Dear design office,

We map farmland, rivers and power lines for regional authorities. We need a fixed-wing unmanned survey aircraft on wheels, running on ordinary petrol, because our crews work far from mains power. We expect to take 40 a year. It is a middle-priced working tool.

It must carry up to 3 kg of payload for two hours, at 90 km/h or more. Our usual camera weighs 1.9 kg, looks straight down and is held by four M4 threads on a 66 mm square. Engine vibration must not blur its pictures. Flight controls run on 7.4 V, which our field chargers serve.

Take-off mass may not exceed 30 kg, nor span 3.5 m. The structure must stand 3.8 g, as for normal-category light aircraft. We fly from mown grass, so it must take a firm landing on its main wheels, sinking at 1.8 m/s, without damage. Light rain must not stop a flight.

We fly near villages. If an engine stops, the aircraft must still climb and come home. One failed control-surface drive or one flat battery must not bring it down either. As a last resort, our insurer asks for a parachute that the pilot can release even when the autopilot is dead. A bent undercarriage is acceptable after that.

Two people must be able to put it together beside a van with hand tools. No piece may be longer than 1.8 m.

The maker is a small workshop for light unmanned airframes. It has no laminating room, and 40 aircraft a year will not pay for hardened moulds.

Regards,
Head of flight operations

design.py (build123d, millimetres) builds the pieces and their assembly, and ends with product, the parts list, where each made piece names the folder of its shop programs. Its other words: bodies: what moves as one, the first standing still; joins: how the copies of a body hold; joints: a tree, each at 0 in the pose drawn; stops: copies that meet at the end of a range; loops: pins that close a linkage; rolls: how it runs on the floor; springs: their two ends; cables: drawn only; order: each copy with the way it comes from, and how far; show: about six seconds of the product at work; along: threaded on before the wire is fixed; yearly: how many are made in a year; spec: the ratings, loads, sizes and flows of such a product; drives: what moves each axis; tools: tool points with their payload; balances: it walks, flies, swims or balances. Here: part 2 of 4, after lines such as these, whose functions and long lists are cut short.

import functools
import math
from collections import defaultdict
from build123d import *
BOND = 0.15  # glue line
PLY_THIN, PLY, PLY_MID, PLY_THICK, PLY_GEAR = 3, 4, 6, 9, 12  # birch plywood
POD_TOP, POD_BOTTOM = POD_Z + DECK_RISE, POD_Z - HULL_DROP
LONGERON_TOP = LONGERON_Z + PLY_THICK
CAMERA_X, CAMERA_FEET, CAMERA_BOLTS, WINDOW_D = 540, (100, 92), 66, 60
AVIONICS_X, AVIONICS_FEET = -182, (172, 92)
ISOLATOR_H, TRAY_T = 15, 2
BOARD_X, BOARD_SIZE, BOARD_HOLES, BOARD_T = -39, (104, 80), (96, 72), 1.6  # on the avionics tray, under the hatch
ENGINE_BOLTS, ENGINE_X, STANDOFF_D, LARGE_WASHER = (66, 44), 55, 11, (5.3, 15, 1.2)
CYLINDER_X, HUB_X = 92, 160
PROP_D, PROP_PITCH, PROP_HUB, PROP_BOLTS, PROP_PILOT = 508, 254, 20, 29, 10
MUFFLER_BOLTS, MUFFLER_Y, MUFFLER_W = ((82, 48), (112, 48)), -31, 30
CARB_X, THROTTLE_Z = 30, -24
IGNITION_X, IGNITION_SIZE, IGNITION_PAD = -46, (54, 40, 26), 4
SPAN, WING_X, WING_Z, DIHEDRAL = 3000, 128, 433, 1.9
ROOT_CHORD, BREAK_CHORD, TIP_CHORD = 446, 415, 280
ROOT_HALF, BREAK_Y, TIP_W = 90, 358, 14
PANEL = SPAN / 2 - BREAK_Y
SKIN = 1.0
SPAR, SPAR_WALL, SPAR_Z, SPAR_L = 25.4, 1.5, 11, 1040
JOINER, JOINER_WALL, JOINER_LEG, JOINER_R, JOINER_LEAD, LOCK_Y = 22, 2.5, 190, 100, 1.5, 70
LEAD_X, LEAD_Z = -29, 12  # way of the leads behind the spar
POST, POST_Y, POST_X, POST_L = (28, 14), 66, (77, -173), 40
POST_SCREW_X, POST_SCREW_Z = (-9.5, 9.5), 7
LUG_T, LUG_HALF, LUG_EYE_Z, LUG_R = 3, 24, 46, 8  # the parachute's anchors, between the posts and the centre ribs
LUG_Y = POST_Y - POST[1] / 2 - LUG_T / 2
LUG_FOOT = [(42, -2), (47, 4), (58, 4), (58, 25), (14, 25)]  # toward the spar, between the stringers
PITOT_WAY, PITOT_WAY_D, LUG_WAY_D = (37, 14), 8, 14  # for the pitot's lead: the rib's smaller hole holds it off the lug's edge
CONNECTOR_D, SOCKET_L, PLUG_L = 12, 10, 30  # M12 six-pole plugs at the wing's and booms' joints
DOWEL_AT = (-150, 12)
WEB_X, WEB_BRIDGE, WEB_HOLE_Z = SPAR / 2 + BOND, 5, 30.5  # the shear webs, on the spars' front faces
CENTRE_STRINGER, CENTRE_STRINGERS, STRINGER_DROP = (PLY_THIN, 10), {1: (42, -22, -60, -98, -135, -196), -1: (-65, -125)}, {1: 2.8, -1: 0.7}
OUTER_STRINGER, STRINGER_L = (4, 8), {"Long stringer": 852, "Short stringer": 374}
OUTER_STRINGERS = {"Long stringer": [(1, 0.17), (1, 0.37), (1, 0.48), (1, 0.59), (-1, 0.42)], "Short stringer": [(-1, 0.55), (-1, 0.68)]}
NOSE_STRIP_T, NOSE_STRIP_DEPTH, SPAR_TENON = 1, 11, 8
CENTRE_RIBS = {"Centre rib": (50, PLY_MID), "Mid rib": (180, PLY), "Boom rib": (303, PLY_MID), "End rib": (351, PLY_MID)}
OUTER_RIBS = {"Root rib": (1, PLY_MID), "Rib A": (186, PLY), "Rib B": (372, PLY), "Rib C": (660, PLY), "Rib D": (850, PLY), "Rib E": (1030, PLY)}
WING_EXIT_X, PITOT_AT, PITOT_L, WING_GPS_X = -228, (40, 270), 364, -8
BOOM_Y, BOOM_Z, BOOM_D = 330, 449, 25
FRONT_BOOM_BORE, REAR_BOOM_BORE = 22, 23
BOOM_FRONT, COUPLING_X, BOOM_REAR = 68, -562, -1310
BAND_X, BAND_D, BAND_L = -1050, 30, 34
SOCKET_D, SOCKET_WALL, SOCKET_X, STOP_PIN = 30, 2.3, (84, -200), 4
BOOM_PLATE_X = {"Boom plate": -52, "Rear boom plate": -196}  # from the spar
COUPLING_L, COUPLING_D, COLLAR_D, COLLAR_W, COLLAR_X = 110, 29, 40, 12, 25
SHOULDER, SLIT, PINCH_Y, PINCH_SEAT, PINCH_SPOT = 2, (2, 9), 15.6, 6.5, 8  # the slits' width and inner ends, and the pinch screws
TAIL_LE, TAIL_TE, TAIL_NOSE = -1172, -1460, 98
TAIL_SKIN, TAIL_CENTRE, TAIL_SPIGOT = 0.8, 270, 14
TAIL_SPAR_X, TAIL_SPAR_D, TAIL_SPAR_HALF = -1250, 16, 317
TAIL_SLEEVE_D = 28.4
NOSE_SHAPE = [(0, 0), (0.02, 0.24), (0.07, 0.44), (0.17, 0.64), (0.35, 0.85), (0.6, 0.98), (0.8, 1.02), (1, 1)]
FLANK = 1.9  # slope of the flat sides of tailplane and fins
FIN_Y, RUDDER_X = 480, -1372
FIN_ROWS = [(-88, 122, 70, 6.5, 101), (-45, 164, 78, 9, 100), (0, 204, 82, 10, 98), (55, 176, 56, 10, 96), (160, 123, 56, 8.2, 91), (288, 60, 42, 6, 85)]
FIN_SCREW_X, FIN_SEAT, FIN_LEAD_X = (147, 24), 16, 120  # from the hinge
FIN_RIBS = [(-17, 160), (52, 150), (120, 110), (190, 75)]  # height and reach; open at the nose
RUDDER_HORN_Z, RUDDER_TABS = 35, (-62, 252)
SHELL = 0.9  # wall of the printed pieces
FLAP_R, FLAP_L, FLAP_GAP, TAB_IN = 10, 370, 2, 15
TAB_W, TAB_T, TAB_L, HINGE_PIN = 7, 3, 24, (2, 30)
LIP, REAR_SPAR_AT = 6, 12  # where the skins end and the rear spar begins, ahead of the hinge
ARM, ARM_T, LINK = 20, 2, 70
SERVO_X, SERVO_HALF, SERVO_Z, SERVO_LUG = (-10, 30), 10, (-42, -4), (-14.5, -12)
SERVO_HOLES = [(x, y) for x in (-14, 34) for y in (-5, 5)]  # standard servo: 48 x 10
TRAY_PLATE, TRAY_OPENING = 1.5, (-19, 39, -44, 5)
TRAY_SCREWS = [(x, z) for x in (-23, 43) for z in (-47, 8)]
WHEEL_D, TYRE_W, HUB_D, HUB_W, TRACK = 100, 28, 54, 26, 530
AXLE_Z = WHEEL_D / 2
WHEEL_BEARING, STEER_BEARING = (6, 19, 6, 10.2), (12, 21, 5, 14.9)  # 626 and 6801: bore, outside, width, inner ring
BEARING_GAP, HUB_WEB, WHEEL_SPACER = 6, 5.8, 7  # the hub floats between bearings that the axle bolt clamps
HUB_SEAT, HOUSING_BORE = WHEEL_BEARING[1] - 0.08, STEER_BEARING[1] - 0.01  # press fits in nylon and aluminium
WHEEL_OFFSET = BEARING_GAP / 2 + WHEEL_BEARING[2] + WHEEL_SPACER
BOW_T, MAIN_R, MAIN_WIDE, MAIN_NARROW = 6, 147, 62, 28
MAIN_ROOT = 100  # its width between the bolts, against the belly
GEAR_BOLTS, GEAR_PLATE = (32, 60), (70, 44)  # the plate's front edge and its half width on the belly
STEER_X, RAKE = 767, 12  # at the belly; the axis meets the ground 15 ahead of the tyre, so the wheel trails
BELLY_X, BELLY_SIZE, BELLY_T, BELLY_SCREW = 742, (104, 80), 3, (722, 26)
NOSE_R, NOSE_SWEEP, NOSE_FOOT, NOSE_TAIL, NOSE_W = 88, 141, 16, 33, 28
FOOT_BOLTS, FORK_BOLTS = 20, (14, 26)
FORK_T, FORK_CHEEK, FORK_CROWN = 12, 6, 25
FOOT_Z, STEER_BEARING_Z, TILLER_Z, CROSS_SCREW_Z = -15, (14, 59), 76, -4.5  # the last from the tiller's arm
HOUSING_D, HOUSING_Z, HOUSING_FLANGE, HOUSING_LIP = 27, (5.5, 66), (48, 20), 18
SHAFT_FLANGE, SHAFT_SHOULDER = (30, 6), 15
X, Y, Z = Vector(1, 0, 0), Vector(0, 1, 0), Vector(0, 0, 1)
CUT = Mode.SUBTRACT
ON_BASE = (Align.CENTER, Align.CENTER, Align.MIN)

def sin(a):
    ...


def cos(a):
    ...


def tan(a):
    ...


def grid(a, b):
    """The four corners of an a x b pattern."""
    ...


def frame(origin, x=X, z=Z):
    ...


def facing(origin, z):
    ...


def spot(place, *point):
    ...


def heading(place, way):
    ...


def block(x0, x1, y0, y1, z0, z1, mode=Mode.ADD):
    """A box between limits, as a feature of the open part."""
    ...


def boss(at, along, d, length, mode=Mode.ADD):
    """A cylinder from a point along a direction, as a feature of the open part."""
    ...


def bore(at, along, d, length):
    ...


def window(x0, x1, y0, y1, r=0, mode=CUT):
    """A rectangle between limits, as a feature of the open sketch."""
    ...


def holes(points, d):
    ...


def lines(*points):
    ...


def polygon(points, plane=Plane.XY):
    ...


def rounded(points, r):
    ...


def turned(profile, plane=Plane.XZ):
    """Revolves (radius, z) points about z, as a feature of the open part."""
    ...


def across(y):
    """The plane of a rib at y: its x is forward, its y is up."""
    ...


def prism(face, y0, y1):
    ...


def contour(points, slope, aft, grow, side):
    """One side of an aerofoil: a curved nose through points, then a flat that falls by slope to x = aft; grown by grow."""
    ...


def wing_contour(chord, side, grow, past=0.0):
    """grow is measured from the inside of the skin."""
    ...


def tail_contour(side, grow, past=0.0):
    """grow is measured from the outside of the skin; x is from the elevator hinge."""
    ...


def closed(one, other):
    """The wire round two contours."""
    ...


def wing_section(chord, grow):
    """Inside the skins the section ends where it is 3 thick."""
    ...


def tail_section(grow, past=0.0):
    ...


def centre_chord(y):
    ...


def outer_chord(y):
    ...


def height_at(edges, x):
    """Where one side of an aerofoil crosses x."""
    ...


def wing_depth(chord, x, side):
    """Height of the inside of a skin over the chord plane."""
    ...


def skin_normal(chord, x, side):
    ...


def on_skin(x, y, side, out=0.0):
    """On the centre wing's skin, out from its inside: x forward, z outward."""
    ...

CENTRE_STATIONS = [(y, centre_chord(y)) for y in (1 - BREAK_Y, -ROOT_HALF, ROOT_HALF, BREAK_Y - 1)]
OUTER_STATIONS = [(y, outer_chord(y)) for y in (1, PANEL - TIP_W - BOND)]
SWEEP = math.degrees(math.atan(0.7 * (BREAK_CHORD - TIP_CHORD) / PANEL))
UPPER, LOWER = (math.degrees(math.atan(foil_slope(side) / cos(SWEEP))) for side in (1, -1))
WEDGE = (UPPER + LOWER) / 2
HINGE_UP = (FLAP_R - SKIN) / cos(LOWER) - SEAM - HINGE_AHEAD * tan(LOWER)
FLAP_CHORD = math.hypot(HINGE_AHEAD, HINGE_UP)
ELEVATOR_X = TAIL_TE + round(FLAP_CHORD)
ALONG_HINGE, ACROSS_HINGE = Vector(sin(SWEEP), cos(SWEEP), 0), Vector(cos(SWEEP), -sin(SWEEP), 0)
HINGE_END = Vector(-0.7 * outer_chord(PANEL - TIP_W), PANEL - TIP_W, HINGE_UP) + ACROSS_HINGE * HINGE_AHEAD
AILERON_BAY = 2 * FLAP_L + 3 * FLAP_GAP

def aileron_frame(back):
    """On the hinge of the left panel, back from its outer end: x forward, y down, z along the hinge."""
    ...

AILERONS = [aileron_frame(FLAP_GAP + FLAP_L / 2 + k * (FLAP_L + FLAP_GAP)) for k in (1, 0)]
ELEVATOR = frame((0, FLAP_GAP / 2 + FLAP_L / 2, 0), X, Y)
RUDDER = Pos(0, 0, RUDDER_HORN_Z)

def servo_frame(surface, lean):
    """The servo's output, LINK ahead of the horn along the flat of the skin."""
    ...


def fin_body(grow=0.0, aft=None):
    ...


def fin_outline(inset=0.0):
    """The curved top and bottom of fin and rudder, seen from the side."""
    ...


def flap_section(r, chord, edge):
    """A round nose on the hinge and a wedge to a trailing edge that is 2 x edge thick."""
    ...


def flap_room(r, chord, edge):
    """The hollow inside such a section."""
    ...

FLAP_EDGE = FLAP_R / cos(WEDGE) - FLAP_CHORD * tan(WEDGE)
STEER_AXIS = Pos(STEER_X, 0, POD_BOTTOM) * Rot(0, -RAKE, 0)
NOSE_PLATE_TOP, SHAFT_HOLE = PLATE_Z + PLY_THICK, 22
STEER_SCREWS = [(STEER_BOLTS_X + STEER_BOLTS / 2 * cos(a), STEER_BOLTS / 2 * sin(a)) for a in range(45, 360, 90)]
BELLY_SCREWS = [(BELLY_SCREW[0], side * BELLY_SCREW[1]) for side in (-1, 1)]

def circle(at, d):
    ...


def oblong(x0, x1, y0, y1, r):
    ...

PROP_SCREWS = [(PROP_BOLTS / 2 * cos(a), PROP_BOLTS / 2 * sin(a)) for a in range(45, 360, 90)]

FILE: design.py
def make_camera_tray():
    with BuildPart() as part:
        with BuildSketch():
            RectangleRounded(CAMERA_FEET[0] + 14, CAMERA_FEET[1] + 14, 7)
            holes([(0, 0)], 68)
            holes(grid(*CAMERA_FEET) + grid(CAMERA_BOLTS, CAMERA_BOLTS), 4.5)
        extrude(amount=TRAY_T)
    return part.part


def make_avionics_tray():
    with BuildPart() as part:
        with BuildSketch():
            RectangleRounded(AVIONICS_FEET[0] + 16, AVIONICS_FEET[1] + 16, 8)
            holes(grid(*AVIONICS_FEET), 4.5)
            holes([(BOARD_X + x, y) for x, y in grid(*BOARD_HOLES)], 4.2)
            window(BOARD_X - 40, BOARD_X + 40, -28, 28, 8)
        extrude(amount=TRAY_T)
    return part.part


def make_power_board():
    with BuildPart() as part:
        with BuildSketch():
            Rectangle(*BOARD_SIZE)
            holes(grid(*BOARD_HOLES), 3.2)
        extrude(amount=BOARD_T)
    return part.part


def make_ignition_pad():
    with BuildPart() as part:
        with BuildSketch():
            RectangleRounded(*IGNITION_SIZE[:2], 3)
        extrude(amount=IGNITION_PAD)
    return part.part


# ---------------------------------------------------------------- wing

def plan_opening(servo):
    """The opening for a servo tray, seen from above."""
    x0, x1, z0, z1 = TRAY_OPENING
    corners = [spot(servo, x, FLAP_R, z) for x, z in ((x0 - 1, z0 - 1), (x1 + 1, z0 - 1), (x1 + 1, z1 + 1), (x0 - 1, z1 + 1))]
    screws = [spot(servo, x, FLAP_R, z) for x, z in TRAY_SCREWS]
    return [rounded([(p.X, p.Y) for p in corners], 4), *(circle((p.X, p.Y), 3.2) for p in screws)]


def centre_cuts(side):
    """Above: bolt holes, the bridle lugs' slots, the boom sockets' notches and the aerial's lead. Below: posts and leads"""
    posts = [(x, s * POST_Y) for x in POST_X for s in (-1, 1)]
    if side < 0:
        long, wide = (v / 2 + 1.5 for v in POST)
        return [*(oblong(x - long, x + long, y - wide, y + wide, 3.5) for x, y in posts), oblong(WING_EXIT_X - 16, WING_EXIT_X + 16, -40, 40, 8),
                circle((PITOT_AT[0] - 14, PITOT_AT[1]), 8)]
    te, half, ring = -0.7 * centre_chord(BOOM_Y), SOCKET_D / 2 + 1.2, BOOM_PLATE_X["Rear boom plate"]
    notch = [(te - 20, half), (ring - 25, half), (ring - 4, RING_R + 1.2), (ring + 10, RING_R + 1.2), (te + 125, half - 5), (te + 150, 5)]
    notch = rounded(notch + [(x, -y) for x, y in notch[::-1]], 4.5)
    slots = [oblong(x - 13, x + 13, s * LUG_Y - 3.6, s * LUG_Y + 3.6, 3.2) for x in POST_X for s in (-1, 1)]
    return [*(circle(p, 12) for p in posts), *slots, *(Pos(0, s * BOOM_Y) * notch for s in (-1, 1)), circle((WING_GPS_X, 0), 8)]


def outer_cuts(side):
    """The ailerons' bay; below, also the servos' openings and the joiner's screw"""
    lip = HINGE_END + ACROSS_HINGE * LIP
    corners = [lip + ALONG_HINGE * 20, lip - ALONG_HINGE * (AILERON_BAY + 1.5)]
    corners += [p - ACROSS_HINGE * 100 for p in corners[::-1]]
    cuts = [rounded([(p.X, p.Y) for p in corners], 3.2)]
    if side < 0:
        cuts += [circle((0, LOCK_Y), 10), *(face for a in AILERONS for face in plan_opening(servo_frame(a, WEDGE)))]
    return cuts


def wing_skin(stations, side, cuts):
    with BuildPart() as part:
        add(Solid.make_loft([across(y) * closed(wing_contour(c, side, SKIN), wing_contour(c, side, 0)) for y, c in stations], ruled=True))
        extrude(cuts, amount=60, both=True, mode=CUT)
    return part.part


def mirrored(shape):
    """The right-hand twin of a left-hand piece."""
    with BuildPart() as part:
        add(shape)
        mirror(about=Plane.XZ, mode=Mode.REPLACE)
    return part.part


def make_centre_upper_skin():
    return wing_skin(CENTRE_STATIONS, 1, centre_cuts(1))


def make_centre_lower_skin():
    return wing_skin(CENTRE_STATIONS, -1, centre_cuts(-1))


@functools.cache
def make_left_upper_skin():
    return wing_skin(OUTER_STATIONS, 1, outer_cuts(1))


@functools.cache
def make_left_lower_skin():
    return wing_skin(OUTER_STATIONS, -1, outer_cuts(-1))


def make_right_upper_skin():
    return mirrored(make_left_upper_skin())


def make_right_lower_skin():
    return mirrored(make_left_lower_skin())


BOOM_UP, RING_R = BOOM_Z - WING_Z, SOCKET_D / 2 + 4
PLATE_TENONS = {"Boom plate": (-7, 7), "Rear boom plate": (-11.5, -3.5)}  # from the boom's axis
CENTRE_STRINGER_HALF = CENTRE_RIBS["Boom rib"][0] - 0.1
WEB_RIBS = {"Centre web": ["Centre rib", "Mid rib", "Boom rib"], "Outer web": ["Rib A", "Rib B", "Rib C"]}  # the ribs that each web bridges
AILERON_SPAR = aileron_frame(0) * frame((REAR_SPAR_AT, 0, 0), -Z, X)
NOSE_SWEEP_OUTER = math.degrees(math.atan(0.3 * (BREAK_CHORD - TIP_CHORD) / PANEL))
# The nose strips' rims: x forward, y along the rim
CENTRE_RIM = Pos(0.3 * BREAK_CHORD - SKIN - NOSE_STRIP_DEPTH, 0, 0)
OUTER_RIM = CENTRE_RIM * Rot(0, 0, NOSE_SWEEP_OUTER)


@functools.cache
def centre_stringer(x, side):
    """Under the skin at the middle of the span: x along the span, z toward the skin."""
    root, end = on_skin(x, 0, side, -BOND), on_skin(x, CENTRE_STRINGER_HALF, side, -BOND)
    normal = heading(root, Z)
    lower = max((root.position - end.position).dot(normal) - STRINGER_DROP[side], 0)
    return frame(root.position - normal * lower, Y, normal)


@functools.cache
def outer_stringer(side, u):
    """From the root rib along a straight line of the skin: x along it, z toward the skin."""
    ends = [(outer_chord(y), y) for y in (2.5, max(STRINGER_L.values()))]
    root, end = (Vector((0.3 - u) * c, y, wing_depth(c, (0.3 - u) * c, side)) for c, y in ends)
    along, normal = (end - root).normalized(), skin_normal(ends[0][0], root.X, side)
    normal = (normal - along * normal.dot(along)).normalized()
    return frame(root - normal * BOND, along, normal)


def stringer_notches(name):
    """Where the stringers pass a rib, as features of the open sketch."""
    y, t = (CENTRE_RIBS | OUTER_RIBS)[name]
    if name in CENTRE_RIBS:
        (wide, deep), places = CENTRE_STRINGER, [centre_stringer(x, side) for side, xs in CENTRE_STRINGERS.items() for x in xs if y < CENTRE_STRINGER_HALF]
    else:
        (wide, deep), places = OUTER_STRINGER, [outer_stringer(*at) for kind, some in OUTER_STRINGERS.items() for at in some if y < STRINGER_L[kind]]
    for place in places:
        along, normal = heading(place, X), heading(place, Z)
        at = place.position + along * ((y + t / 2 - place.position.Y) / along.Y)
        with Locations(Location((at.X, at.Z), math.degrees(math.atan2(-normal.X, normal.Z)))):
            Rectangle(wide + 0.2 + t * abs(along.X), 2 * (deep + BOND), mode=CUT)


def web_edge(chord, side):
    return side * (min(side * wing_depth(chord, x, side) for x in (WEB_X, WEB_X + PLY_THIN)) - BOND)


def make_rib(name):
    """Cut to the section at its outer, smaller face; x from the spar, y up"""
    y, t = (CENTRE_RIBS | OUTER_RIBS)[name]
    chord = (centre_chord if name in CENTRE_RIBS else outer_chord)(y + t)
    aft, rim = -0.7 * chord, CENTRE_RIM.position.X - (y + t) * tan(NOSE_SWEEP_OUTER) * (name in OUTER_RIBS)
    with BuildPart() as part:
        with BuildSketch():
            add(Face(wing_section(chord, -BOND)))
            window(rim - 0.5, 200, -50, 50)
            add(Face(wing_section(chord, -2 * BOND - NOSE_STRIP_T)))  # the nose strip's seat
            if name in OUTER_RIBS and y > PANEL - TIP_W - AILERON_BAY:  # it ends on the rear spar
                aft = HINGE_END.X - (HINGE_END.Y - y - t) * tan(SWEEP) + (REAR_SPAR_AT + PLY) / cos(SWEEP) + 0.05
                Polygon((aft + 30 * tan(WEDGE - LOWER), HINGE_UP - 30), (aft - 30 * tan(WEDGE - LOWER), HINGE_UP + 30), (-400, 40), (-400, -30), align=None, mode=CUT)
            if name == "Rib B":  # the rear spar's tenon
                mortise = spot(AILERON_SPAR, aileron_spar_at(y + t / 2), 0, PLY / 2)
                with Locations(Location((mortise.X, mortise.Z), WEDGE - LOWER)):
                    Rectangle(PLY + 0.2 + t * tan(SWEEP), SPAR_TENON + 0.2, mode=CUT)
            with Locations((0, SPAR_Z)):
                Rectangle(SPAR + 0.2, SPAR + 0.2, mode=CUT)
            if any(name in ribs for ribs in WEB_RIBS.values()):
                window(WEB_X - 0.1, WEB_X + PLY_THIN + 0.1, web_edge(chord, 1) - WEB_BRIDGE - 0.1, 60)
            stringer_notches(name)
            if name in ("End rib", "Root rib"):
                holes([DOWEL_AT], 8.4 if name == "End rib" else 8.1)
                holes([(LEAD_X, LEAD_Z)], CONNECTOR_D + 0.5 if name == "End rib" else 20)  # the socket's seat, and room for the free plug
            else:
                window(LEAD_X - 11, LEAD_X + 11, LEAD_Z - 8, LEAD_Z + (12 if name == "Boom rib" else 8), 6)
            if name == "Centre rib":
                holes([(x + dx, POST_SCREW_Z) for x in POST_X for dx in POST_SCREW_X], 4.1)
                holes([PITOT_WAY], PITOT_WAY_D)
            if name in ("Boom rib", "End rib"):
                for plate, x in BOOM_PLATE_X.items():
                    window(x - 0.1, x + PLY_MID + 0.1, BOOM_UP + PLATE_TENONS[plate][0] - 0.1, BOOM_UP + PLATE_TENONS[plate][1] + 0.1)
            for x in {"Centre rib": (), "Boom rib": (40, 80), "End rib": (40, 80), "Root rib": (38, 80, -90)}.get(name, (38, -78, -116)):
                if x > aft + 25:
                    low, high = wing_depth(chord, x, -1), wing_depth(chord, x, 1)
                    if high - low > 36:
                        holes([(x, (low + high) / 2)], 2 * round((high - low) / 2 - 14))
        extrude(amount=t)
    return part.part


def shear_web(name, stations, chord, ribs):
    """A comb between the skins, which drops over the ribs onto the spar's face; x along the span, y up."""
    with BuildPart() as part:
        with BuildSketch():
            Polygon(*[(y, web_edge(chord(y), side)) for side in (-1, 1) for y in stations[::-side]], align=None)
            for y0, y1 in ribs:
                window(y0 - 0.1, y1 + 0.1, -50, web_edge(chord(max(abs(y0), abs(y1))), 1) - WEB_BRIDGE)
            if name == "Centre web":
                holes([(0, WEB_HOLE_Z)], 8)  # the pitot's lead
        extrude(amount=PLY_THIN)
    return part.part


def make_centre_web():
    half, ribs = CENTRE_RIBS["End rib"][0] - 0.1, [CENTRE_RIBS[name] for name in WEB_RIBS["Centre web"]]
    return shear_web("Centre web", [-half, -ROOT_HALF, ROOT_HALF, half], centre_chord, [sorted((s * y, s * (y + t))) for y, t in ribs for s in (-1, 1)])


def make_outer_web():
    ribs = [OUTER_RIBS[name] for name in WEB_RIBS["Outer web"]]
    stations = [sum(OUTER_RIBS["Root rib"]) + 0.1, *(y for y, _ in ribs), OUTER_RIBS["Rib D"][0] - 0.1]
    return shear_web("Outer web", stations, outer_chord, [(y, y + t) for y, t in ribs])


def make_centre_stringer(side):
    """From boom rib to boom rib; its edge follows the wing's taper. x along the span, y toward the skin"""
    (thick, deep), half, drop = CENTRE_STRINGER, CENTRE_STRINGER_HALF, STRINGER_DROP[side]
    with BuildPart() as part:
        with BuildSketch():
            Polygon((-half, -deep), (half, -deep), (half, -drop), (ROOT_HALF, 0), (-ROOT_HALF, 0), (-half, -drop), align=None)
        extrude(amount=thick)
    return part.part


def make_outer_stringer(kind):
    wide, deep = OUTER_STRINGER
    with BuildPart() as part:
        block(0, STRINGER_L[kind], -wide / 2, wide / 2, -deep, 0)
    return part.part


def wing_core(stations, grow):
    return Solid.make_loft([across(y) * wing_section(c, grow) for y, c in stations], ruled=True)


def nose_strip(stations, rim, y0, y1):
    """A channel inside the leading edge, which both skins lap."""
    with BuildPart() as part:
        add(wing_core(stations, -BOND))
        add(wing_core(stations, -BOND - NOSE_STRIP_T), mode=CUT)
        with Locations(rim):
            block(0, 40, y0, y1, -40, 40, Mode.INTERSECT)
    return part.part


def make_centre_nose_strip():
    return nose_strip(CENTRE_STATIONS, CENTRE_RIM, 1.5 - BREAK_Y, BREAK_Y - 1.5)


@functools.cache
def make_left_nose_strip():
    return nose_strip(OUTER_STATIONS, OUTER_RIM, 1.5, PANEL - TIP_W - 14)


def make_right_nose_strip():
    return mirrored(make_left_nose_strip())


def make_boom_plate(name):
    """The two lie 144 apart along the socket; at full elevator a tenon presses the plywood with 11 MPa"""
    half = BOOM_Y - sum(CENTRE_RIBS["Boom rib"])
    with BuildPart() as part:
        with BuildSketch():
            window(-half, half, *((-23, 20.5) if name == "Boom plate" else (-17, 3)), mode=Mode.ADD)
            Circle(RING_R)
            window(-half - PLY_MID, half + PLY_MID, *PLATE_TENONS[name], mode=Mode.ADD)
            holes([(0, 0)], SOCKET_D + 0.2)
        extrude(amount=PLY_MID)
    return part.part


def make_bridle_lug():
    """Bonded to a centre rib along its foot, which takes the bridle's moment, and clamped by a wing post's screws; its eye stands above
    the skin, where it can be inspected. x from the post toward the spar, y up"""
    with BuildPart() as part:
        with BuildSketch():
            neck = [(LUG_R, 28), (LUG_R, LUG_EYE_Z)]
            Polygon((-LUG_HALF, 9), (-LUG_HALF, -2), *LUG_FOOT, *neck, *[(-x, z) for x, z in neck[::-1]], align=None)
            fillet([v for v in vertices() if v.Y < LUG_EYE_Z], 4)
            with Locations((0, LUG_EYE_Z)):
                Circle(LUG_R)
            holes([(0, LUG_EYE_Z)], 5.2)
            holes([(x, POST_SCREW_Z) for x in POST_SCREW_X], 4.1)
            holes([(POST_X[0] - PITOT_WAY[0], PITOT_WAY[1])], LUG_WAY_D)
        extrude(amount=LUG_T)
    return part.part


def spar_tube(y0, y1, locks):
    """Square tube along y, drilled through for a joiner's screw. Aluminium: 7075 in the centre wing, 6061 outboard"""
    with BuildPart() as part:
        with BuildSketch(across(y1)):
            Rectangle(SPAR, SPAR)
            Rectangle(SPAR - 2 * SPAR_WALL, SPAR - 2 * SPAR_WALL, mode=CUT)
        extrude(amount=y1 - y0)
        for y in locks:
            bore((0, y, SPAR), -Z, 4.5, 2 * SPAR)
    return part.part


def make_centre_spar():
    return spar_tube(2 - BREAK_Y, BREAK_Y - 2, ())


def make_outer_spar():
    return spar_tube(2, SPAR_L, (LOCK_Y,))


def make_wing_joiner():
    """Bent to the dihedral at the origin. One leg is bonded into the centre spar; the outer wing slides onto the other"""
    with BuildPart() as part:
        with BuildLine(Plane.YZ) as path:
            FilletPolyline((-JOINER_LEG, 0), (0, 0), (JOINER_LEG * cos(DIHEDRAL), JOINER_LEG * sin(DIHEDRAL)), radius=JOINER_R)
        with BuildSketch(across(-JOINER_LEG)):
            Rectangle(JOINER, JOINER)
            Rectangle(JOINER - 2 * JOINER_WALL, JOINER - 2 * JOINER_WALL, mode=CUT)
        sweep(path=path.wire())
        chamfer([edge for end in part.faces().sort_by(Axis.Y)[::len(part.faces()) - 1] for edge in end.outer_wire().edges()], JOINER_LEAD)
        bore(spot(LOCK, 0, 0, JOINER), heading(LOCK, -Z), 4, 2 * JOINER)
    return part.part


LOCK = Rot(DIHEDRAL, 0, 0) * facing((0, LOCK_Y, 0), -Z)  # the screw that locks the outer wing, from below


def rear_spar(length, tabs, tenon=0.0):
    """A strip that is bonded between the skins' lips, with a slot for each hinge tab; x along the hinge."""
    with BuildPart() as part:
        with BuildSketch():
            window(*length[:2], -length[2], length[2], mode=Mode.ADD)
            if tenon:
                window(length[1], length[1] + tenon, -SPAR_TENON / 2, SPAR_TENON / 2, mode=Mode.ADD)
            with Locations(*[(x, 0) for x in tabs]):
                Rectangle(TAB_T + 0.2, TAB_W + 0.2, mode=CUT)
        extrude(amount=PLY)
    return part.part


def aileron_spar_at(y):
    """How far along the aileron spar a station of the panel lies."""
    return (spot(AILERON_SPAR, 0, 0, PLY / 2).Y - y) / cos(SWEEP)


def make_aileron_spar():
    tabs = [FLAP_GAP + k * (FLAP_L + FLAP_GAP) + x for k in (0, 1) for x in (TAB_IN, FLAP_L - TAB_IN)]
    shoulder = aileron_spar_at(sum(OUTER_RIBS["Rib B"]) + 0.4)
    return rear_spar((0.5, shoulder, (FLAP_R - SKIN - BOND) / cos(WEDGE) + REAR_SPAR_AT * tan(WEDGE)), tabs, PLY + 1)


def make_tab_block():
    """Doubles a rear spar where a hinge tab is bonded in"""
    return rear_spar((-10, 10, 9), [0])


POST_TAPS = [(x, -POST[1] / 2, WING_Z + POST_SCREW_Z - LONGERON_TOP) for x in POST_SCREW_X]


def make_wing_post():
    with BuildPart() as part:
        Box(*POST, POST_L, align=ON_BASE)
        bore((0, 0, 0), Z, 6.6, POST_L)
        for at in POST_TAPS:
            bore(at, Y, 4, POST[1])
    return part.part


@functools.cache
def make_left_wing_tip():
    """A square-cut cap with a softened edge; y from the end of the skins."""
    chord, spigot = outer_chord(PANEL - TIP_W), 12
    front = HINGE_END.X + REAR_SPAR_AT + 2 * PLY + 2
    with BuildPart() as part:
        add(Solid.make_loft([across(y) * wing_section(c, grow) for y, c, grow in ((0, chord, SKIN), (TIP_W - 3, TIP_CHORD, SKIN), (TIP_W, TIP_CHORD - 3, 0.1))], ruled=True))
        add(prism(Face(wing_section(chord, -BOND)) - polygon([(front, -50), (front, 50), (-400, 50), (-400, -50)]), -spigot, 0))
        room = Face(wing_section(chord, -1.6)) - polygon([(front + 2, -50), (front + 2, 50), (-400, 50), (-400, -50)])
        add(prism(room, -spigot, TIP_W - 1.5), mode=CUT)
    return part.part


def make_right_wing_tip():
    return mirrored(make_left_wing_tip())


# ---------------------------------------------------------------- booms and tail
# Booms and the tail spar are stock carbon tube, bonded at the works; the tail comes off at the couplings

def tube(d, wall, x0, x1, crossings=()):
    with BuildPart() as part:
        boss((x0, 0, 0), X, d, x1 - x0)
        bore((x0, 0, 0), X, d - 2 * wall, x1 - x0)
        for x, along in crossings:
            bore(X * x - along * d, along, 4.1, 2 * d)
    return part.part


SOCKET_HOLES = [(BOOM_FRONT + STOP_PIN / 2, Z)]  # the pin that the boom stops on


def make_boom_socket():
    return tube(SOCKET_D, SOCKET_WALL, SOCKET_X[1], SOCKET_X[0], SOCKET_HOLES)


def make_front_boom():
    return tube(BOOM_D, (BOOM_D - FRONT_BOOM_BORE) / 2, COUPLING_X + SHOULDER / 2, BOOM_FRONT)


def make_rear_boom():
    return tube(BOOM_D, (BOOM_D - REAR_BOOM_BORE) / 2, BOOM_REAR, COUPLING_X - SHOULDER / 2)


def make_boom_band():
    """The short black collar on each rear boom."""
    r, bore_r, z = BAND_D / 2, BOOM_D / 2 + BOND, BAND_L / 2
    with BuildPart() as part:
        turned([(bore_r, -z), (r - 1, -z), (r, 2 - z), (r, z - 2), (r - 1, z), (bore_r, z)])
    return part.part


def make_plug_disc():
    """Holds a socket in the end of a rear boom"""
    with BuildPart() as part:
        with BuildSketch():
            Circle(REAR_BOOM_BORE / 2 - 0.1)
            holes([(0, 0)], CONNECTOR_D + 0.2)
        extrude(amount=PLY)
    return part.part


def make_tail_spar():
    return tube(TAIL_SPAR_D, 1, -TAIL_SPAR_HALF, TAIL_SPAR_HALF)


def coupling_profile():
    """Half of the outside, from the middle to the end: (radius, z)."""
    r, big, a, b = COUPLING_D / 2, COLLAR_D / 2, COLLAR_X - COLLAR_W / 2, COLLAR_X + COLLAR_W / 2
    return [(r, a), (big, a), (big, b - 0.5), (big - 0.5, b), (r, b), (r, COUPLING_L / 2 - 3), (r - 0.8, COUPLING_L / 2)]


COUPLING_BORE = BOOM_D + 0.1


def make_boom_coupling():
    """A sleeve that is slit from both ends. Each half of the boom stops on the shoulder, and the screw across a collar clamps it."""
    r, end, (slit, inner) = COUPLING_BORE / 2, COUPLING_L / 2, SLIT
    half = [*coupling_profile(), (r + 0.4, end), (r, end - 0.4), (r, SHOULDER / 2), (FRONT_BOOM_BORE / 2, SHOULDER / 2)]
    with BuildPart() as part:
        turned(half + [(radius, -z) for radius, z in half[::-1]])
        for side in (-1, 1):
            block(-slit / 2, slit / 2, 0, COLLAR_D, side * inner, side * end, CUT)
            bore((0, 0, side * inner), Y, slit, COLLAR_D)
            bore((PINCH_SEAT, PINCH_Y, side * COLLAR_X), X, PINCH_SPOT, 20)
            bore((0, PINCH_Y, side * COLLAR_X), X, 4.3, 20)
            bore((0, PINCH_Y, side * COLLAR_X), -X, 4, 20)
    return part.part


def tail_cuts(side):
    """Square to the skin's flat side"""
    left = plan_opening(servo_frame(ELEVATOR, 0))
    return left + [face.mirror(Plane.XZ) for face in left] if side < 0 else []


def tail_skin(side):
    with BuildPart() as part:
        extrude(across(-TAIL_CENTRE) * Face(closed(tail_contour(side, 0), tail_contour(side, -TAIL_SKIN))), amount=2 * TAIL_CENTRE, dir=Y)
        if side < 0:
            extrude([Rot(0, FLANK, 0) * face for face in tail_cuts(side)], amount=30, both=True, mode=CUT)
    return part.part


def make_tail_upper_skin():
    return tail_skin(1)


def make_tail_lower_skin():
    return tail_skin(-1)


TAIL_SPAR_AT = TAIL_SPAR_X - ELEVATOR_X
TAIL_RIB_Y = 88
TAIL_STRIP_X, TAIL_STRIP_HALF = TAIL_LE - ELEVATOR_X - NOSE_STRIP_DEPTH, TAIL_CENTRE - TAIL_SPIGOT - BOND


def tail_strip_section():
    """Six corners on the inside of the skins: (x, z)."""
    edges, nose, _ = tail_contour(1, -TAIL_SKIN - BOND)
    upper = [(x, height_at(edges, x)) for x in (TAIL_STRIP_X, nose.X - 3.5, nose.X - 0.6)]
    return upper + [(x, -z) for x, z in upper[::-1]]


def make_tail_nose_strip():
    """Both skins lap it at the leading edge"""
    with BuildPart() as part:
        add(prism(polygon(tail_strip_section()), -TAIL_STRIP_HALF, TAIL_STRIP_HALF))
    return part.part


def make_tail_rib():
    with BuildPart() as part:
        with BuildSketch():
            add(Face(tail_section(-TAIL_SKIN - BOND, LIP - REAR_SPAR_AT - PLY - BOND)))
            window(TAIL_STRIP_X - BOND, TAIL_STRIP_X + 20, -20, 20)
            holes([(TAIL_SPAR_AT, 0)], TAIL_SPAR_D + 0.2)
            window(30, 120, -5, 5, 4.5)
        extrude(amount=PLY)
    return part.part


def make_elevator_spar():
    half, tab = TAIL_STRIP_HALF, FLAP_GAP / 2 + TAB_IN
    return rear_spar((-half, half, (FLAP_R - TAIL_SKIN - BOND) / cos(FLANK) + REAR_SPAR_AT * tan(FLANK)), (-tab, tab))


FIN_AT = Pos(RUDDER_X - ELEVATOR_X, FIN_Y, 0)

@functools.cache
def make_left_tail_end():
    """The tailplane outboard of its skins, with the boom's socket and the fin's seat; x from the elevator hinge."""
    y0, y1, bay = TAIL_CENTRE + BOND, FIN_Y - 2, FLAP_L + 1.5 * FLAP_GAP
    boom0, boom1 = BOOM_REAR - ELEVATOR_X, TAIL_LE - ELEVATOR_X + 15
    tab = FLAP_GAP / 2 + FLAP_L - TAB_IN
    hinge = RUDDER_X - ELEVATOR_X

    def rudder_room(grow):
        return polygon([(hinge + 16 + grow, FIN_Y), (hinge + 16 + grow, FIN_Y - 12 - grow), (hinge, FIN_Y - 12 - grow), (hinge - 110, FIN_Y - 54 - grow), (hinge - 110, FIN_Y)])

    with BuildPart() as part:
        add(prism(Face(tail_section(0)), y0, y1))
        add(prism(Face(flap_section(FLAP_R, FLAP_CHORD, FLAP_EDGE)), bay, y1))
        block(0, LIP + 1, bay, y1, -FLAP_R, FLAP_R)
        add(prism(Face(tail_section(-TAIL_SKIN - BOND, LIP - REAR_SPAR_AT)), y0 - TAIL_SPIGOT, y0))
        bore((0, y0 - 1, 0), Y, 2 * FLAP_R + 1.8, bay - y0 + 1)
        with Locations(facing((boom0 - 20, BOOM_Y, 0), X)):
            Cone(11, TAIL_SLEEVE_D / 2 - 0.1, 18, align=ON_BASE)
        add(FIN_AT * Pos(0, -0.3, 0) * fin_body(0.0, 1), mode=CUT)
        extrude(rudder_room(0), amount=20, both=True, mode=CUT)
        with BuildPart(mode=CUT):  # the hollow
            add(prism(Face(tail_room(SHELL, REAR_SPAR_AT + 1.5)), y0, FIN_Y - FIN_SEAT))
            add(prism(Face(tail_room(TAIL_SKIN + 1.4, REAR_SPAR_AT + 1.5)), y0 - TAIL_SPIGOT, y0 + 2))
            add(prism(Face(flap_room(FLAP_R, FLAP_CHORD, FLAP_EDGE)), bay + 1.2, FIN_Y - FIN_SEAT))
            block(0, 20, bay + 1.2, FIN_Y - FIN_SEAT, SHELL - FLAP_R, FLAP_R - SHELL)
            extrude(rudder_room(1.2), amount=20, both=True, mode=CUT)
            block(0, TAB_L + 3, tab - 4.5, tab + 4.5, -20, 20, CUT)
            block(TAIL_SPAR_AT - 1, TAIL_SPAR_AT + 1, y0 - TAIL_SPIGOT, BOOM_Y, -20, 20, CUT)
            bore((TAIL_SPAR_AT, y0 - TAIL_SPIGOT, 0), Y, TAIL_SPAR_D + 3, BOOM_Y - y0 + TAIL_SPIGOT)
            block(hinge + FIN_SCREW_X[0] - 1, hinge + FIN_SCREW_X[0] + 1, BOOM_Y + 30, FIN_Y, -20, 20, CUT)
            for x in FIN_SCREW_X:
                block(hinge + x - 7, hinge + x + 7, FIN_Y - FIN_SEAT - 13, FIN_Y, -20, 20, CUT)
        boss((boom0 - 2, BOOM_Y, 0), X, TAIL_SLEEVE_D, boom1 - boom0 + 2)
        bore((boom0, BOOM_Y, 0), X, BOOM_D + 0.3, 200)
        bore((boom0 - 3, BOOM_Y, 0), X, BOOM_D - 3, 4)
        bore((TAIL_SPAR_AT, 0, 0), Y, TAIL_SPAR_D + 0.3, TAIL_SPAR_HALF + 0.5)
        block(0, TAB_L + 0.1, tab - TAB_T / 2 - 0.1, tab + TAB_T / 2 + 0.1, -TAB_W / 2 - 0.1, TAB_W / 2 + 0.1, CUT)
        for x in FIN_SCREW_X:
            bore((hinge + x, FIN_Y - FIN_SEAT, 0), Y, 12.4, 20)
            bore((hinge + x, FIN_Y - FIN_SEAT, 0), -Y, 5, 10.5)  # M4 heat-set insert
        bore((hinge + FIN_LEAD_X, FIN_Y - 25, 0), Y, 12, 25)
    return part.part


def tail_room(wall, aft):
    """The hollow of the tailplane's section."""
    le = TAIL_LE - ELEVATOR_X
    half = FLAP_R / cos(FLANK) + (le - TAIL_NOSE) * tan(FLANK) - wall
    points = [(le - 2 * wall - u * (TAIL_NOSE - 2 * wall), v * half) for u, v in NOSE_SHAPE]
    upper, lower = (contour(points, tan(FLANK), aft, 0, side) for side in (1, -1))
    return Wire([*upper[0], *lines(upper[2], lower[2]), *lower[0]])


def make_right_tail_end():
    return mirrored(make_left_tail_end())


@functools.cache
def make_left_fin():
    """x from the rudder hinge, z from the tailplane; the servo lies in the outer face."""
    servo = servo_frame(RUDDER, FLANK)
    x0, x1, z0, z1 = TRAY_OPENING
    with BuildPart() as part:
        add(fin_body())
        add(fin_outline(), mode=Mode.INTERSECT)
        with BuildPart(mode=CUT):  # the hollow
            add(fin_body(-SHELL, REAR_SPAR_AT + 0.5))
            add(fin_outline(1.5), mode=Mode.INTERSECT)
            for z in RUDDER_TABS:
                block(0, TAB_L + 3, -20, 20, z - 4.5, z + 4.5, CUT)
            for z, reach in FIN_RIBS:
                block(0, reach, -20, 20, z, z + 1.2, CUT)
            block(FIN_SCREW_X[0] - 0.6, FIN_SCREW_X[0] + 0.6, -20, 20, FIN_RIBS[0][0], FIN_RIBS[1][0] - 14, CUT)
            for x in FIN_SCREW_X:
                bore((x, -20, 0), Y, 12, 40)
            with Locations(servo):
                block(x0 - 2.5, x1 + 2.5, FLAP_R - 5, 20, z0 - 2.5, z1 + 2.5, CUT)  # a rim round the servo's opening
                for x, z in TRAY_SCREWS:
                    bore((x, FLAP_R + 1, z), -Y, 6, 10)
        for x in FIN_SCREW_X:
            boss((x, -FIN_SEAT, 0), Y, 12, 10)
            bore((x, -20, 0), Y, 4.4, 40)
            bore((x, 6, 0), Y, 8.4, 20)
        bore((FIN_LEAD_X, 0, 0), -Y, 12, 20)
        for z in RUDDER_TABS:
            block(0, TAB_L + 0.1, -TAB_W / 2 - 0.1, TAB_W / 2 + 0.1, z - TAB_T / 2 - 0.1, z + TAB_T / 2 + 0.1, CUT)
        with Locations(servo):
            block(x0, x1, 0, 15, z0, z1, CUT)
            for x, z in TRAY_SCREWS:
                bore((x, FLAP_R + 1, z), -Y, 1.8, 10.5)
    return part.part


def make_right_fin():
    return mirrored(make_left_fin())


# ---------------------------------------------------------------- control surfaces and linkages

HORN_ROOT = (-24, -8, 0)  # aft and fore end, and depth


def hinge_and_horn_blocks(tabs, horn):
    """Leaves the hollow of a control surface solid round each hinge pin and round the horn."""
    for z in tabs:
        bore((0, 0, z - 15), Z, 5.6, 30)
        block(-0.6, 0.6, -20, 20, z - 11, z + 11, CUT)
        block(-7, 20, -20, 20, z - 3.5, z + 3.5, CUT)
    block(HORN_ROOT[0] - 2, HORN_ROOT[1] + 2, -20, 20, horn - 3, horn + 3, CUT)


def hinge_and_horn_slots(tabs, horn):
    half = TAB_T / 2 + 0.15
    for z, out in zip(tabs, (-1, 1)):
        block(-5, 20, -20, 20, z - half, z + half, CUT)
        bore((0, 0, z - out * HINGE_PIN[1] / 2), Z * out, HINGE_PIN[0] + 0.25, 70)
    block(HORN_ROOT[0] - 0.1, HORN_ROOT[1] + 0.1, HORN_ROOT[2] - 0.1, 20, horn - ARM_T / 2 - 0.1, horn + ARM_T / 2 + 0.1, CUT)


FLAP_TABS = (TAB_IN - FLAP_L / 2, FLAP_L / 2 - TAB_IN)


@functools.cache
def make_flap():
    """Aileron and elevator: hinge along z, horn toward y."""
    with BuildPart() as part:
        extrude(Face(flap_section(FLAP_R, FLAP_CHORD, FLAP_EDGE)), amount=FLAP_L / 2, both=True)
        with BuildPart(mode=CUT):
            extrude(Face(flap_room(FLAP_R, FLAP_CHORD, FLAP_EDGE)), amount=FLAP_L / 2 - SHELL, both=True)
            hinge_and_horn_blocks(FLAP_TABS, 0)
        hinge_and_horn_slots(FLAP_TABS, 0)
        bore((-16, 0, -FLAP_L), Z, 9, FLAP_L - 10)  # the powder's ways out
        bore((-16, 0, FLAP_L), -Z, 9, FLAP_L - 10)
    return part.part


@functools.cache
def make_left_rudder():
    with BuildPart() as part:
        add(Solid.make_loft([Pos(0, 0, z) * flap_section(r, chord, 1) for z, _, _, r, chord in FIN_ROWS], ruled=True))
        add(fin_outline(), mode=Mode.INTERSECT)
        with BuildPart(mode=CUT):
            add(Solid.make_loft([Pos(0, 0, z) * flap_room(r, chord, 1) for z, _, _, r, chord in FIN_ROWS], ruled=True))
            add(fin_outline(1.5), mode=Mode.INTERSECT)
            hinge_and_horn_blocks(RUDDER_TABS, RUDDER_HORN_Z)
        hinge_and_horn_slots(RUDDER_TABS, RUDDER_HORN_Z)
        bore((-16, 0, -100), Z, 6, 40)  # the powder's ways out
        bore((-16, 0, 300), -Z, 6, 40)
    return part.part


def make_right_rudder():
    return mirrored(make_left_rudder())


def make_hinge_tab():
    with BuildPart() as part:
        with BuildSketch():
            Circle(TAB_W / 2)
            window(0, TAB_L, -TAB_W / 2, TAB_W / 2, mode=Mode.ADD)
            holes([(0, 0)], HINGE_PIN[0] + 0.1)
        extrude(amount=TAB_T)
    return part.part


def make_horn():
    aft, fore, root = HORN_ROOT
    with BuildPart() as part:
        with BuildSketch():
            with BuildLine():
                Polyline((3.5 * cos(-40), ARM + 3.5 * sin(-40)), (fore, FLAP_R + 0.5), (fore, root), (aft, root), (aft, FLAP_R - 1), (3.5 * cos(120), ARM + 3.5 * sin(120)))
                CenterArc((0, ARM), 3.5, -40, 160)
            make_face()
            holes([(0, ARM)], 2.1)
        extrude(amount=ARM_T)
    return part.part


@functools.cache
def make_left_servo_tray():
    """Lies on the skin; the servo's side shows through it. Origin on the servo's arm, y outward."""
    xs, zs = [x for x, _ in TRAY_SCREWS], [z for _, z in TRAY_SCREWS]
    with BuildPart() as part:
        add(prism(oblong(min(xs) - 4, max(xs) + 4, min(zs) - 4, max(zs) + 4, 4), FLAP_R, FLAP_R + TRAY_PLATE))
        for x0, x1 in ((SERVO_X[0] - 7.5, SERVO_X[0] - 0.3), (SERVO_X[1] + 0.3, SERVO_X[1] + 7.5)):
            block(x0, x1, -8.5, FLAP_R, SERVO_LUG[0] - 10, SERVO_LUG[0])
        block(SERVO_X[0] - 0.3, SERVO_X[1] + 0.3, 0, 20, SERVO_Z[0] - 0.3, -3, CUT)
        block(-14, 14, 0, 20, -3.5, 3, CUT)
        for x, y in SERVO_HOLES:
            bore((x, y, SERVO_LUG[0]), -Z, 2.3, 10)
        for x, z in TRAY_SCREWS:
            bore((x, 0, z), Y, 2.5, 20)
    return part.part


def make_right_servo_tray():
    return mirrored(make_left_servo_tray())


DOUBLER_MID = sum(TRAY_OPENING[2:]) / 2


def make_servo_doubler():
    """Bonded inside the skin, it takes the tray's screws"""
    x0, x1, z0, z1 = TRAY_OPENING
    with BuildPart() as part:
        with BuildSketch():
            window(x0 - 11, x1 + 11, z0 - DOUBLER_MID - 10, z1 - DOUBLER_MID + 10, 5, Mode.ADD)
            window(x0, x1, z0 - DOUBLER_MID, z1 - DOUBLER_MID, 4)
            holes([(x, z - DOUBLER_MID) for x, z in TRAY_SCREWS], 1.6)
        extrude(amount=PLY_MID)
    return part.part


# ---------------------------------------------------------------- landing gear

MAIN_FLAT = TRACK / 2 - WHEEL_OFFSET - BOW_T - MAIN_R
MAIN_DROP = POD_BOTTOM - AXLE_Z
MAIN_PLAN = [(s * x, w / 2) for s in (1, -1) for x, w in ((MAIN_FLAT, MAIN_WIDE), (GEAR_BOLTS[1] / 2 + 4, MAIN_ROOT))[::s]]  # one edge of the flat middle


def main_half_width(height):
    return MAIN_WIDE / 2 - (MAIN_WIDE - MAIN_NARROW) / 2 * max(height - BOW_T, 0) / (MAIN_DROP - BOW_T)


def make_main_bow():
    """Both legs in one spring, which without the tyres takes a sink of 2.15 m/s at 26 kg; it lies on its back, x across the aircraft."""
    wide = MAIN_FLAT + MAIN_R + BOW_T
    with BuildPart() as part:
        with BuildSketch(Plane.XZ):
            window(-wide, wide, 0, 400, MAIN_R + BOW_T, Mode.ADD)
            window(BOW_T - wide, wide - BOW_T, BOW_T, 400, MAIN_R)
        extrude(amount=MAIN_WIDE, both=True)
        with BuildSketch(Plane.YZ):
            Polygon(*[(s * main_half_width(h), h) for s, heights in ((1, (-1, BOW_T, MAIN_DROP)), (-1, (MAIN_DROP, BOW_T, -1))) for h in heights], align=None)
            with Locations((0, MAIN_DROP)):
                Circle(MAIN_NARROW / 2)
            holes([(0, MAIN_DROP)], 6.1)
        extrude(amount=TRACK, both=True, mode=Mode.INTERSECT)
        extrude(polygon(MAIN_PLAN + [(-x, -y) for x, y in MAIN_PLAN]), amount=BOW_T, dir=Z)
        for y, x in grid(*GEAR_BOLTS):
            bore((x, y, 0), Z, 6.6, BOW_T)
    return part.part


# The end of the nose bow's curve, on its inner face: x runs on along the bow, z points to the curve's centre.
NOSE_END = frame((NOSE_FOOT + NOSE_R * sin(NOSE_SWEEP), 0, BOW_T + NOSE_R * (1 - cos(NOSE_SWEEP))), (cos(NOSE_SWEEP), 0, sin(NOSE_SWEEP)), (-sin(NOSE_SWEEP), 0, cos(NOSE_SWEEP)))
NOSE_BOW = STEER_AXIS * Pos(0, 0, FOOT_Z) * Rot(180, 0, 0)
FORK_AXLE = (spot(NOSE_BOW * NOSE_END, 0, 0, FORK_T / 2).Z - AXLE_Z) / sin(NOSE_SWEEP - RAKE)


def make_nose_bow():
    """It lies on its back, with the steering axis at the origin."""
    with BuildPart() as part:
        with BuildSketch():
            window(-18, NOSE_FOOT + 20, -NOSE_W / 2, NOSE_W / 2, 10, Mode.ADD)
            window(NOSE_FOOT, 100, -20, 20)
            holes([(-FOOT_BOLTS / 2, 0), (FOOT_BOLTS / 2, 0)], 4.5)
        extrude(amount=BOW_T)
        revolve(part.faces().sort_by(Axis.X)[-1], Axis((NOSE_FOOT, 0, BOW_T + NOSE_R), -Y), NOSE_SWEEP)
        with Locations(NOSE_END):
            block(0, NOSE_TAIL, -NOSE_W / 2, NOSE_W / 2, -BOW_T, 0)
            for x in FORK_BOLTS:
                bore((x, 0, 0), -Z, 4.5, BOW_T)
    return part.part


def fork_outline():
    x0, x1, inner = NOSE_TAIL - FORK_CROWN, FORK_AXLE + 9, WHEEL_OFFSET
    outer = inner + FORK_CHEEK
    left = [(x0, NOSE_W / 2), (NOSE_TAIL - 6, outer), (x1, outer), (x1, inner), (NOSE_TAIL, inner)]
    face = polygon(left + [(x, -y) for x, y in left[::-1]])
    return face.fillet_2d(4.5, [v for v in face.vertices() if v.X < x1 - 1])


def make_nose_fork():
    with BuildPart() as part:
        extrude(fork_outline(), amount=FORK_T, dir=Z)
        for x in FORK_BOLTS:
            bore((x, 0, 0), Z, 4, FORK_T)
        bore((FORK_AXLE, -30, FORK_T / 2), Y, 6.1, 60)
    return part.part


def make_belly_plate():
    with BuildPart() as part:
        with BuildSketch():
            with Locations((BELLY_X, 0)):
                RectangleRounded(*BELLY_SIZE, 24)
            holes([(STEER_X, 0)], SHAFT_SHOULDER + 3)
            holes(STEER_SCREWS + BELLY_SCREWS, 4.5)
        extrude(amount=BELLY_T)
    return part.part


LIP_Z = STEER_BEARING_Z[1] + STEER_BEARING[2]


def make_steering_housing():
    """Both 6801 bearings go into one bore, the upper one against the lip; the flange's underside is cut to the rake"""
    r, seat, (flange, shoulder), (bottom, top), mouth = HOUSING_D / 2, HOUSING_BORE / 2, HOUSING_FLANGE, HOUSING_Z, STEER_BEARING_Z[0]
    with BuildPart() as part:
        turned([(seat + 0.4, bottom), (flange / 2, bottom), (flange / 2, shoulder), (r, shoulder), (r, top), (HOUSING_LIP / 2, top), (HOUSING_LIP / 2, LIP_Z),
                (seat, LIP_Z), (seat, mouth), (seat + 0.4, mouth - 0.6)])
        with Locations(STEER_AXIS.inverse()):
            block(STEER_X - flange, STEER_X + flange, -flange, flange, 0, NOSE_PLATE_TOP, CUT)
            for x, y in STEER_SCREWS:
                bore((x, y, NOSE_PLATE_TOP), Z, 4, 14)
    return part.part


STEER_SPACER = (SHAFT_SHOULDER, STEER_BEARING[0] + 0.1, STEER_BEARING_Z[1] - STEER_BEARING_Z[0] - STEER_BEARING[2])  # outside, bore, length
WHEEL_SPACERS = {"Axle spacer": (10, 6.1, WHEEL_SPACER), "Bearing spacer": (10, 6.1, BEARING_GAP), "Steering spacer": STEER_SPACER}


def make_spacer(name):
    d, inside, length = WHEEL_SPACERS[name]
    with BuildPart() as part:
        turned([(inside / 2, 0), (d / 2, 0), (d / 2, length), (inside / 2, length)])
    return part.part


SHAFT_L, SHAFT_COLLAR, CENTRE_HOLE = TILLER_Z + ARM_T / 2 - FOOT_Z, STEER_BEARING_Z[0] - FOOT_Z, 2.2
TILLER_HUB, TILLER_FLAT, TILLER_BOSS = (20, -9), 9, LIP_Z - TILLER_Z  # from the arm


def make_steering_shaft():
    (d, t), r, collar = SHAFT_FLANGE, STEER_BEARING[0] / 2, SHAFT_SHOULDER / 2
    with BuildPart() as part:
        turned([(0, 0), (d / 2, 0), (d / 2, t), (collar, t), (collar, SHAFT_COLLAR), (r, SHAFT_COLLAR), (r, SHAFT_L - 0.5), (r - 0.5, SHAFT_L), (CENTRE_HOLE * tan(30), SHAFT_L), (0, SHAFT_L - CENTRE_HOLE)])
        bore((0, r, TILLER_Z + CROSS_SCREW_Z - FOOT_Z), -Y, 4, 2 * r)
        for side in (-1, 1):
            bore((side * FOOT_BOLTS / 2, 0, 0), Z, 4, t)
    return part.part


def tiller_outline(arm=True):
    """The hub, with a flat for the cross screw's head, and the arm."""
    r, tip = TILLER_HUB[0] / 2, 3.5
    lean = math.degrees(math.acos((r - tip) / ARM))
    side = [Vector(r * cos(lean), r * sin(lean)), Vector(ARM + tip * cos(lean), tip * sin(lean))]
    back = [Vector(p.X, -p.Y) for p in side[::-1]]
    whole = Face(Wire([*lines(*side), Edge.make_three_point_arc(side[1], (ARM + tip, 0), back[0]), *lines(*back), Edge.make_three_point_arc(back[1], (-r, 0), side[0])]))
    return ((whole if arm else circle((0, 0), 2 * r)) - polygon([(-TILLER_FLAT, -r), (-TILLER_FLAT, r), (-2 * r, r), (-2 * r, -r)])).face()


def make_tiller():
    with BuildPart() as part:
        extrude(tiller_outline(), amount=ARM_T / 2, both=True)
        extrude(tiller_outline(False), amount=-TILLER_HUB[1], dir=-Z)
        boss((0, 0, TILLER_HUB[1]), -Z, SHAFT_SHOULDER, TILLER_HUB[1] - TILLER_BOSS)
        bore((0, 0, -20), Z, STEER_BEARING[0] + 0.03, 30)
        bore((ARM, 0, -5), Z, 2.1, 10)
        bore((0, 0, CROSS_SCREW_Z), -X, 4.2, 10)
    return part.part


HUB_RIM, HUB_DISH = (57, 2), (44, 4)


def make_wheel_hub():
    seat, z = HUB_SEAT / 2, HUB_W / 2
    half = [(8, HUB_WEB / 2), (seat, HUB_WEB / 2), (seat, z - HUB_DISH[1] - 0.4), (seat + 0.4, z - HUB_DISH[1]), (HUB_DISH[0] / 2, z - HUB_DISH[1]), (HUB_DISH[0] / 2 + 2, z),
            (HUB_RIM[0] / 2, z), (HUB_RIM[0] / 2, z - HUB_RIM[1]), (HUB_D / 2, z - HUB_RIM[1])]
    with BuildPart() as part:
        turned(half + [(r, -h) for r, h in half[::-1]])
    return part.part


# ---------------------------------------------------------------- bought parts

def make_tyre():
    r, rim, z = WHEEL_D / 2, HUB_RIM[0] / 2 + 0.1, HUB_W / 2 - HUB_RIM[1]
    with BuildPart() as part:
        with BuildSketch(Plane.XZ):
            with BuildLine():
                Polyline((rim, -z - 1), (rim, -z), (HUB_D / 2, -z), (HUB_D / 2, z), (rim, z), (rim, z + 1), (r - TYRE_W / 2, TYRE_W / 2))
                ThreePointArc((r - TYRE_W / 2, TYRE_W / 2), (r, 0), (r - TYRE_W / 2, -TYRE_W / 2))
                Line((r - TYRE_W / 2, -TYRE_W / 2), (rim, -z - 1))
            make_face()
        revolve(axis=Axis.Z)
    return part.part


def make_engine():
    """Crankcase, finned cylinder and plug cap of a 35 cc two-stroke; x from the firewall."""
    back = ENGINE_X
    with BuildPart() as part:
        revolve(polygon([(back, 0), (back, 27), (112, 27), (124, 19), (HUB_X - 15, 17), (HUB_X - 15, 0)]), Axis.X)
        for y, z in grid(*ENGINE_BOLTS):
            with BuildSketch(Plane.YZ.offset(back)):
                SlotCenterPoint((y * 0.7, z * 0.7), (y, z), 13)
                holes([(y, z)], 5.3)
            extrude(amount=6)
        block(CYLINDER_X - 24, CYLINDER_X + 24, -23, 23, 14, 35)
        boss((CYLINDER_X, 0, 35), Z, 42, 60)
        for z in range(41, 92, 6):
            with BuildSketch(Plane.XY.offset(z)):
                with Locations((CYLINDER_X, 0)):
                    RectangleRounded(*((70, 60) if z > 55 else (62, 52)), 16)
            extrude(amount=2)
        for y in (-24, -18, -12, 12, 18, 24):
            block(CYLINDER_X - 24, CYLINDER_X + 24, y - 1, y + 1, 90, 108 - abs(y) / 3)
        boss((CYLINDER_X, 0, 92), (-sin(30), 0, cos(30)), 17, 42)  # shielded cap on an M10 x 1 plug
        boss((CYLINDER_X - 17, 0, 121), -X, 11, 24)
        block(MUFFLER_BOLTS[0][0] - 6, MUFFLER_BOLTS[1][0] + 6, MUFFLER_Y, 0, 39, 57)
        block(130, 142, -5, 5, 15, 24)  # Hall pickup
        for x, z in MUFFLER_BOLTS:
            bore((x, MUFFLER_Y, z), Y, 5, 13)
        block(89, 105, MUFFLER_Y, -20, 43, 53, CUT)  # exhaust port
        for y in (-15, 15):
            bore((back, y, 0), X, 4, 12)
        bore((back, 0, 0), X, 13, 20)  # inlet
        bore((100, 0, 0), X, 15, 50)
    return part.part


def make_crankshaft():
    """Along z, from the hub's face."""
    with BuildPart() as part:
        turned([(0, 101 - HUB_X), (7.45, 101 - HUB_X), (7.45, -14.8), (18, -14.8), (21, -11), (21, 0), (PROP_PILOT / 2, 0), (PROP_PILOT / 2, 30), (3, 34), (0, 34)])
        for x, y in PROP_SCREWS:
            bore((x, y, 0), -Z, 5, 13)
    return part.part


def make_carburettor():
    """Pumped diaphragm carburettor; x from the firewall."""
    with BuildPart() as part:
        block(CARB_X - 8, ENGINE_X, -19, 19, -17, 17)
        boss((CARB_X - 8, 0, 0), -X, 22, 8)
        boss((42, 0, 17), Z, 24, 4)
        boss((46, -10, -17), -Z, 4, 9)  # fuel nipple
        bore((0, 0, 0), X, 13, 60)
        bore((CARB_X, 0, -20), Z, 5.1, 33)
        for y in (-15, 15):
            bore((0, y, 0), X, 4.3, 60)
    return part.part


def make_throttle():
    """Lever, spindle and butterfly, half open; origin in the lever. Turning it anticlockwise from above opens it."""
    with BuildPart() as part:
        with BuildSketch():
            SlotCenterPoint((ARM / 2, 0), (ARM, 0), 7)
            holes([(ARM, 0)], 2.1)
        extrude(amount=ARM_T / 2, both=True)
        boss((0, 0, 0), Z, 8, -THROTTLE_Z - 17.1)
        boss((0, 0, 0), Z, 5, 12.9 - THROTTLE_Z)
        boss(Vector(0, 0, -THROTTLE_Z) - Vector(cos(45), -sin(45)) * 0.4, (cos(45), -sin(45), 0), 12.6, 0.8)
    return part.part


def make_muffler():
    y0, y1 = MUFFLER_Y - MUFFLER_W, MUFFLER_Y
    with BuildPart() as part:
        block(68, 128, y0, y1, 8, 72)
        fillet(part.edges(), 6)
        block(72, 124, y0 + 1.5, y1 - 1.5, 12, 68, CUT)
        for x, z in MUFFLER_BOLTS:
            boss((x, y1, z), -Y, 10, MUFFLER_W)
            bore((x, y1, z), -Y, 5.3, MUFFLER_W)
        for x in (82, 114):
            boss((x, (y0 + y1) / 2, 70), Z, 14, 94)
            bore((x, (y0 + y1) / 2, 64), Z, 12, 100)
        block(89, 105, y1 - 3, y1, 43, 53, CUT)
    return part.part


@functools.cache
def make_tractor_propeller():
    """20 x 10 inch, along z; it turns clockwise seen from behind."""
    sections = []
    for r, chord, thick in ((14, 30, 15), (45, 36, 11), (90, 44, 7.5), (140, 43, 5.5), (195, 34, 3.8), (235, 23, 2.6), (PROP_D / 2, 11, 1.6)):
        twist = math.degrees(math.atan(PROP_PITCH / (2 * math.pi * max(r, 80)))) * min(r / 45, 1)
        plane = Plane((r, 0, PROP_HUB / 2), x_dir=(0, cos(twist), sin(twist)), z_dir=X)
        sections.append(Wire([Edge.make_ellipse(chord / 2, thick / 2, plane, start, start + 180) for start in (0, 180)]))
    blade = Solid.make_loft(sections)
    with BuildPart() as part:
        Cylinder(24, PROP_HUB, align=ON_BASE)
        with PolarLocations(0, 2):
            add(blade)
        bore((0, 0, 0), Z, PROP_PILOT + 0.05, PROP_HUB)
        for x, y in PROP_SCREWS:
            bore((x, y, 0), Z, 5.2, PROP_HUB)
    return part.part


def make_pusher_propeller():
    return mirrored(make_tractor_propeller())


def make_servo():
    """Standard size; output along z, origin in the arm."""
    with BuildPart() as part:
        block(*SERVO_X, -SERVO_HALF, SERVO_HALF, *SERVO_Z)
        fillet(part.edges().filter_by(Axis.Z), 1.5)
        block(SERVO_X[0] - 7, SERVO_X[1] + 7, -9, 9, *SERVO_LUG)
        for x, y in SERVO_HOLES:
            bore((x, y, -20), Z, 3.2, 20)
        bore((0, 0, SERVO_Z[1]), -Z, 6, 8)
    return part.part


def make_servo_arm():
    with BuildPart() as part:
        with BuildSketch():
            Circle(5.5)
            SlotCenterPoint((ARM / 2, 0), (ARM, 0), 7)
            holes([(ARM, 0)], 2.1)
        extrude(amount=ARM_T / 2, both=True)
        boss((0, 0, 0), -Z, 9, -SERVO_Z[1] - 0.1)
        boss((0, 0, 0), -Z, 5.9, 7.9 - SERVO_Z[1])
        boss((0, 0, 0), Z, 5, 2.2)
    return part.part
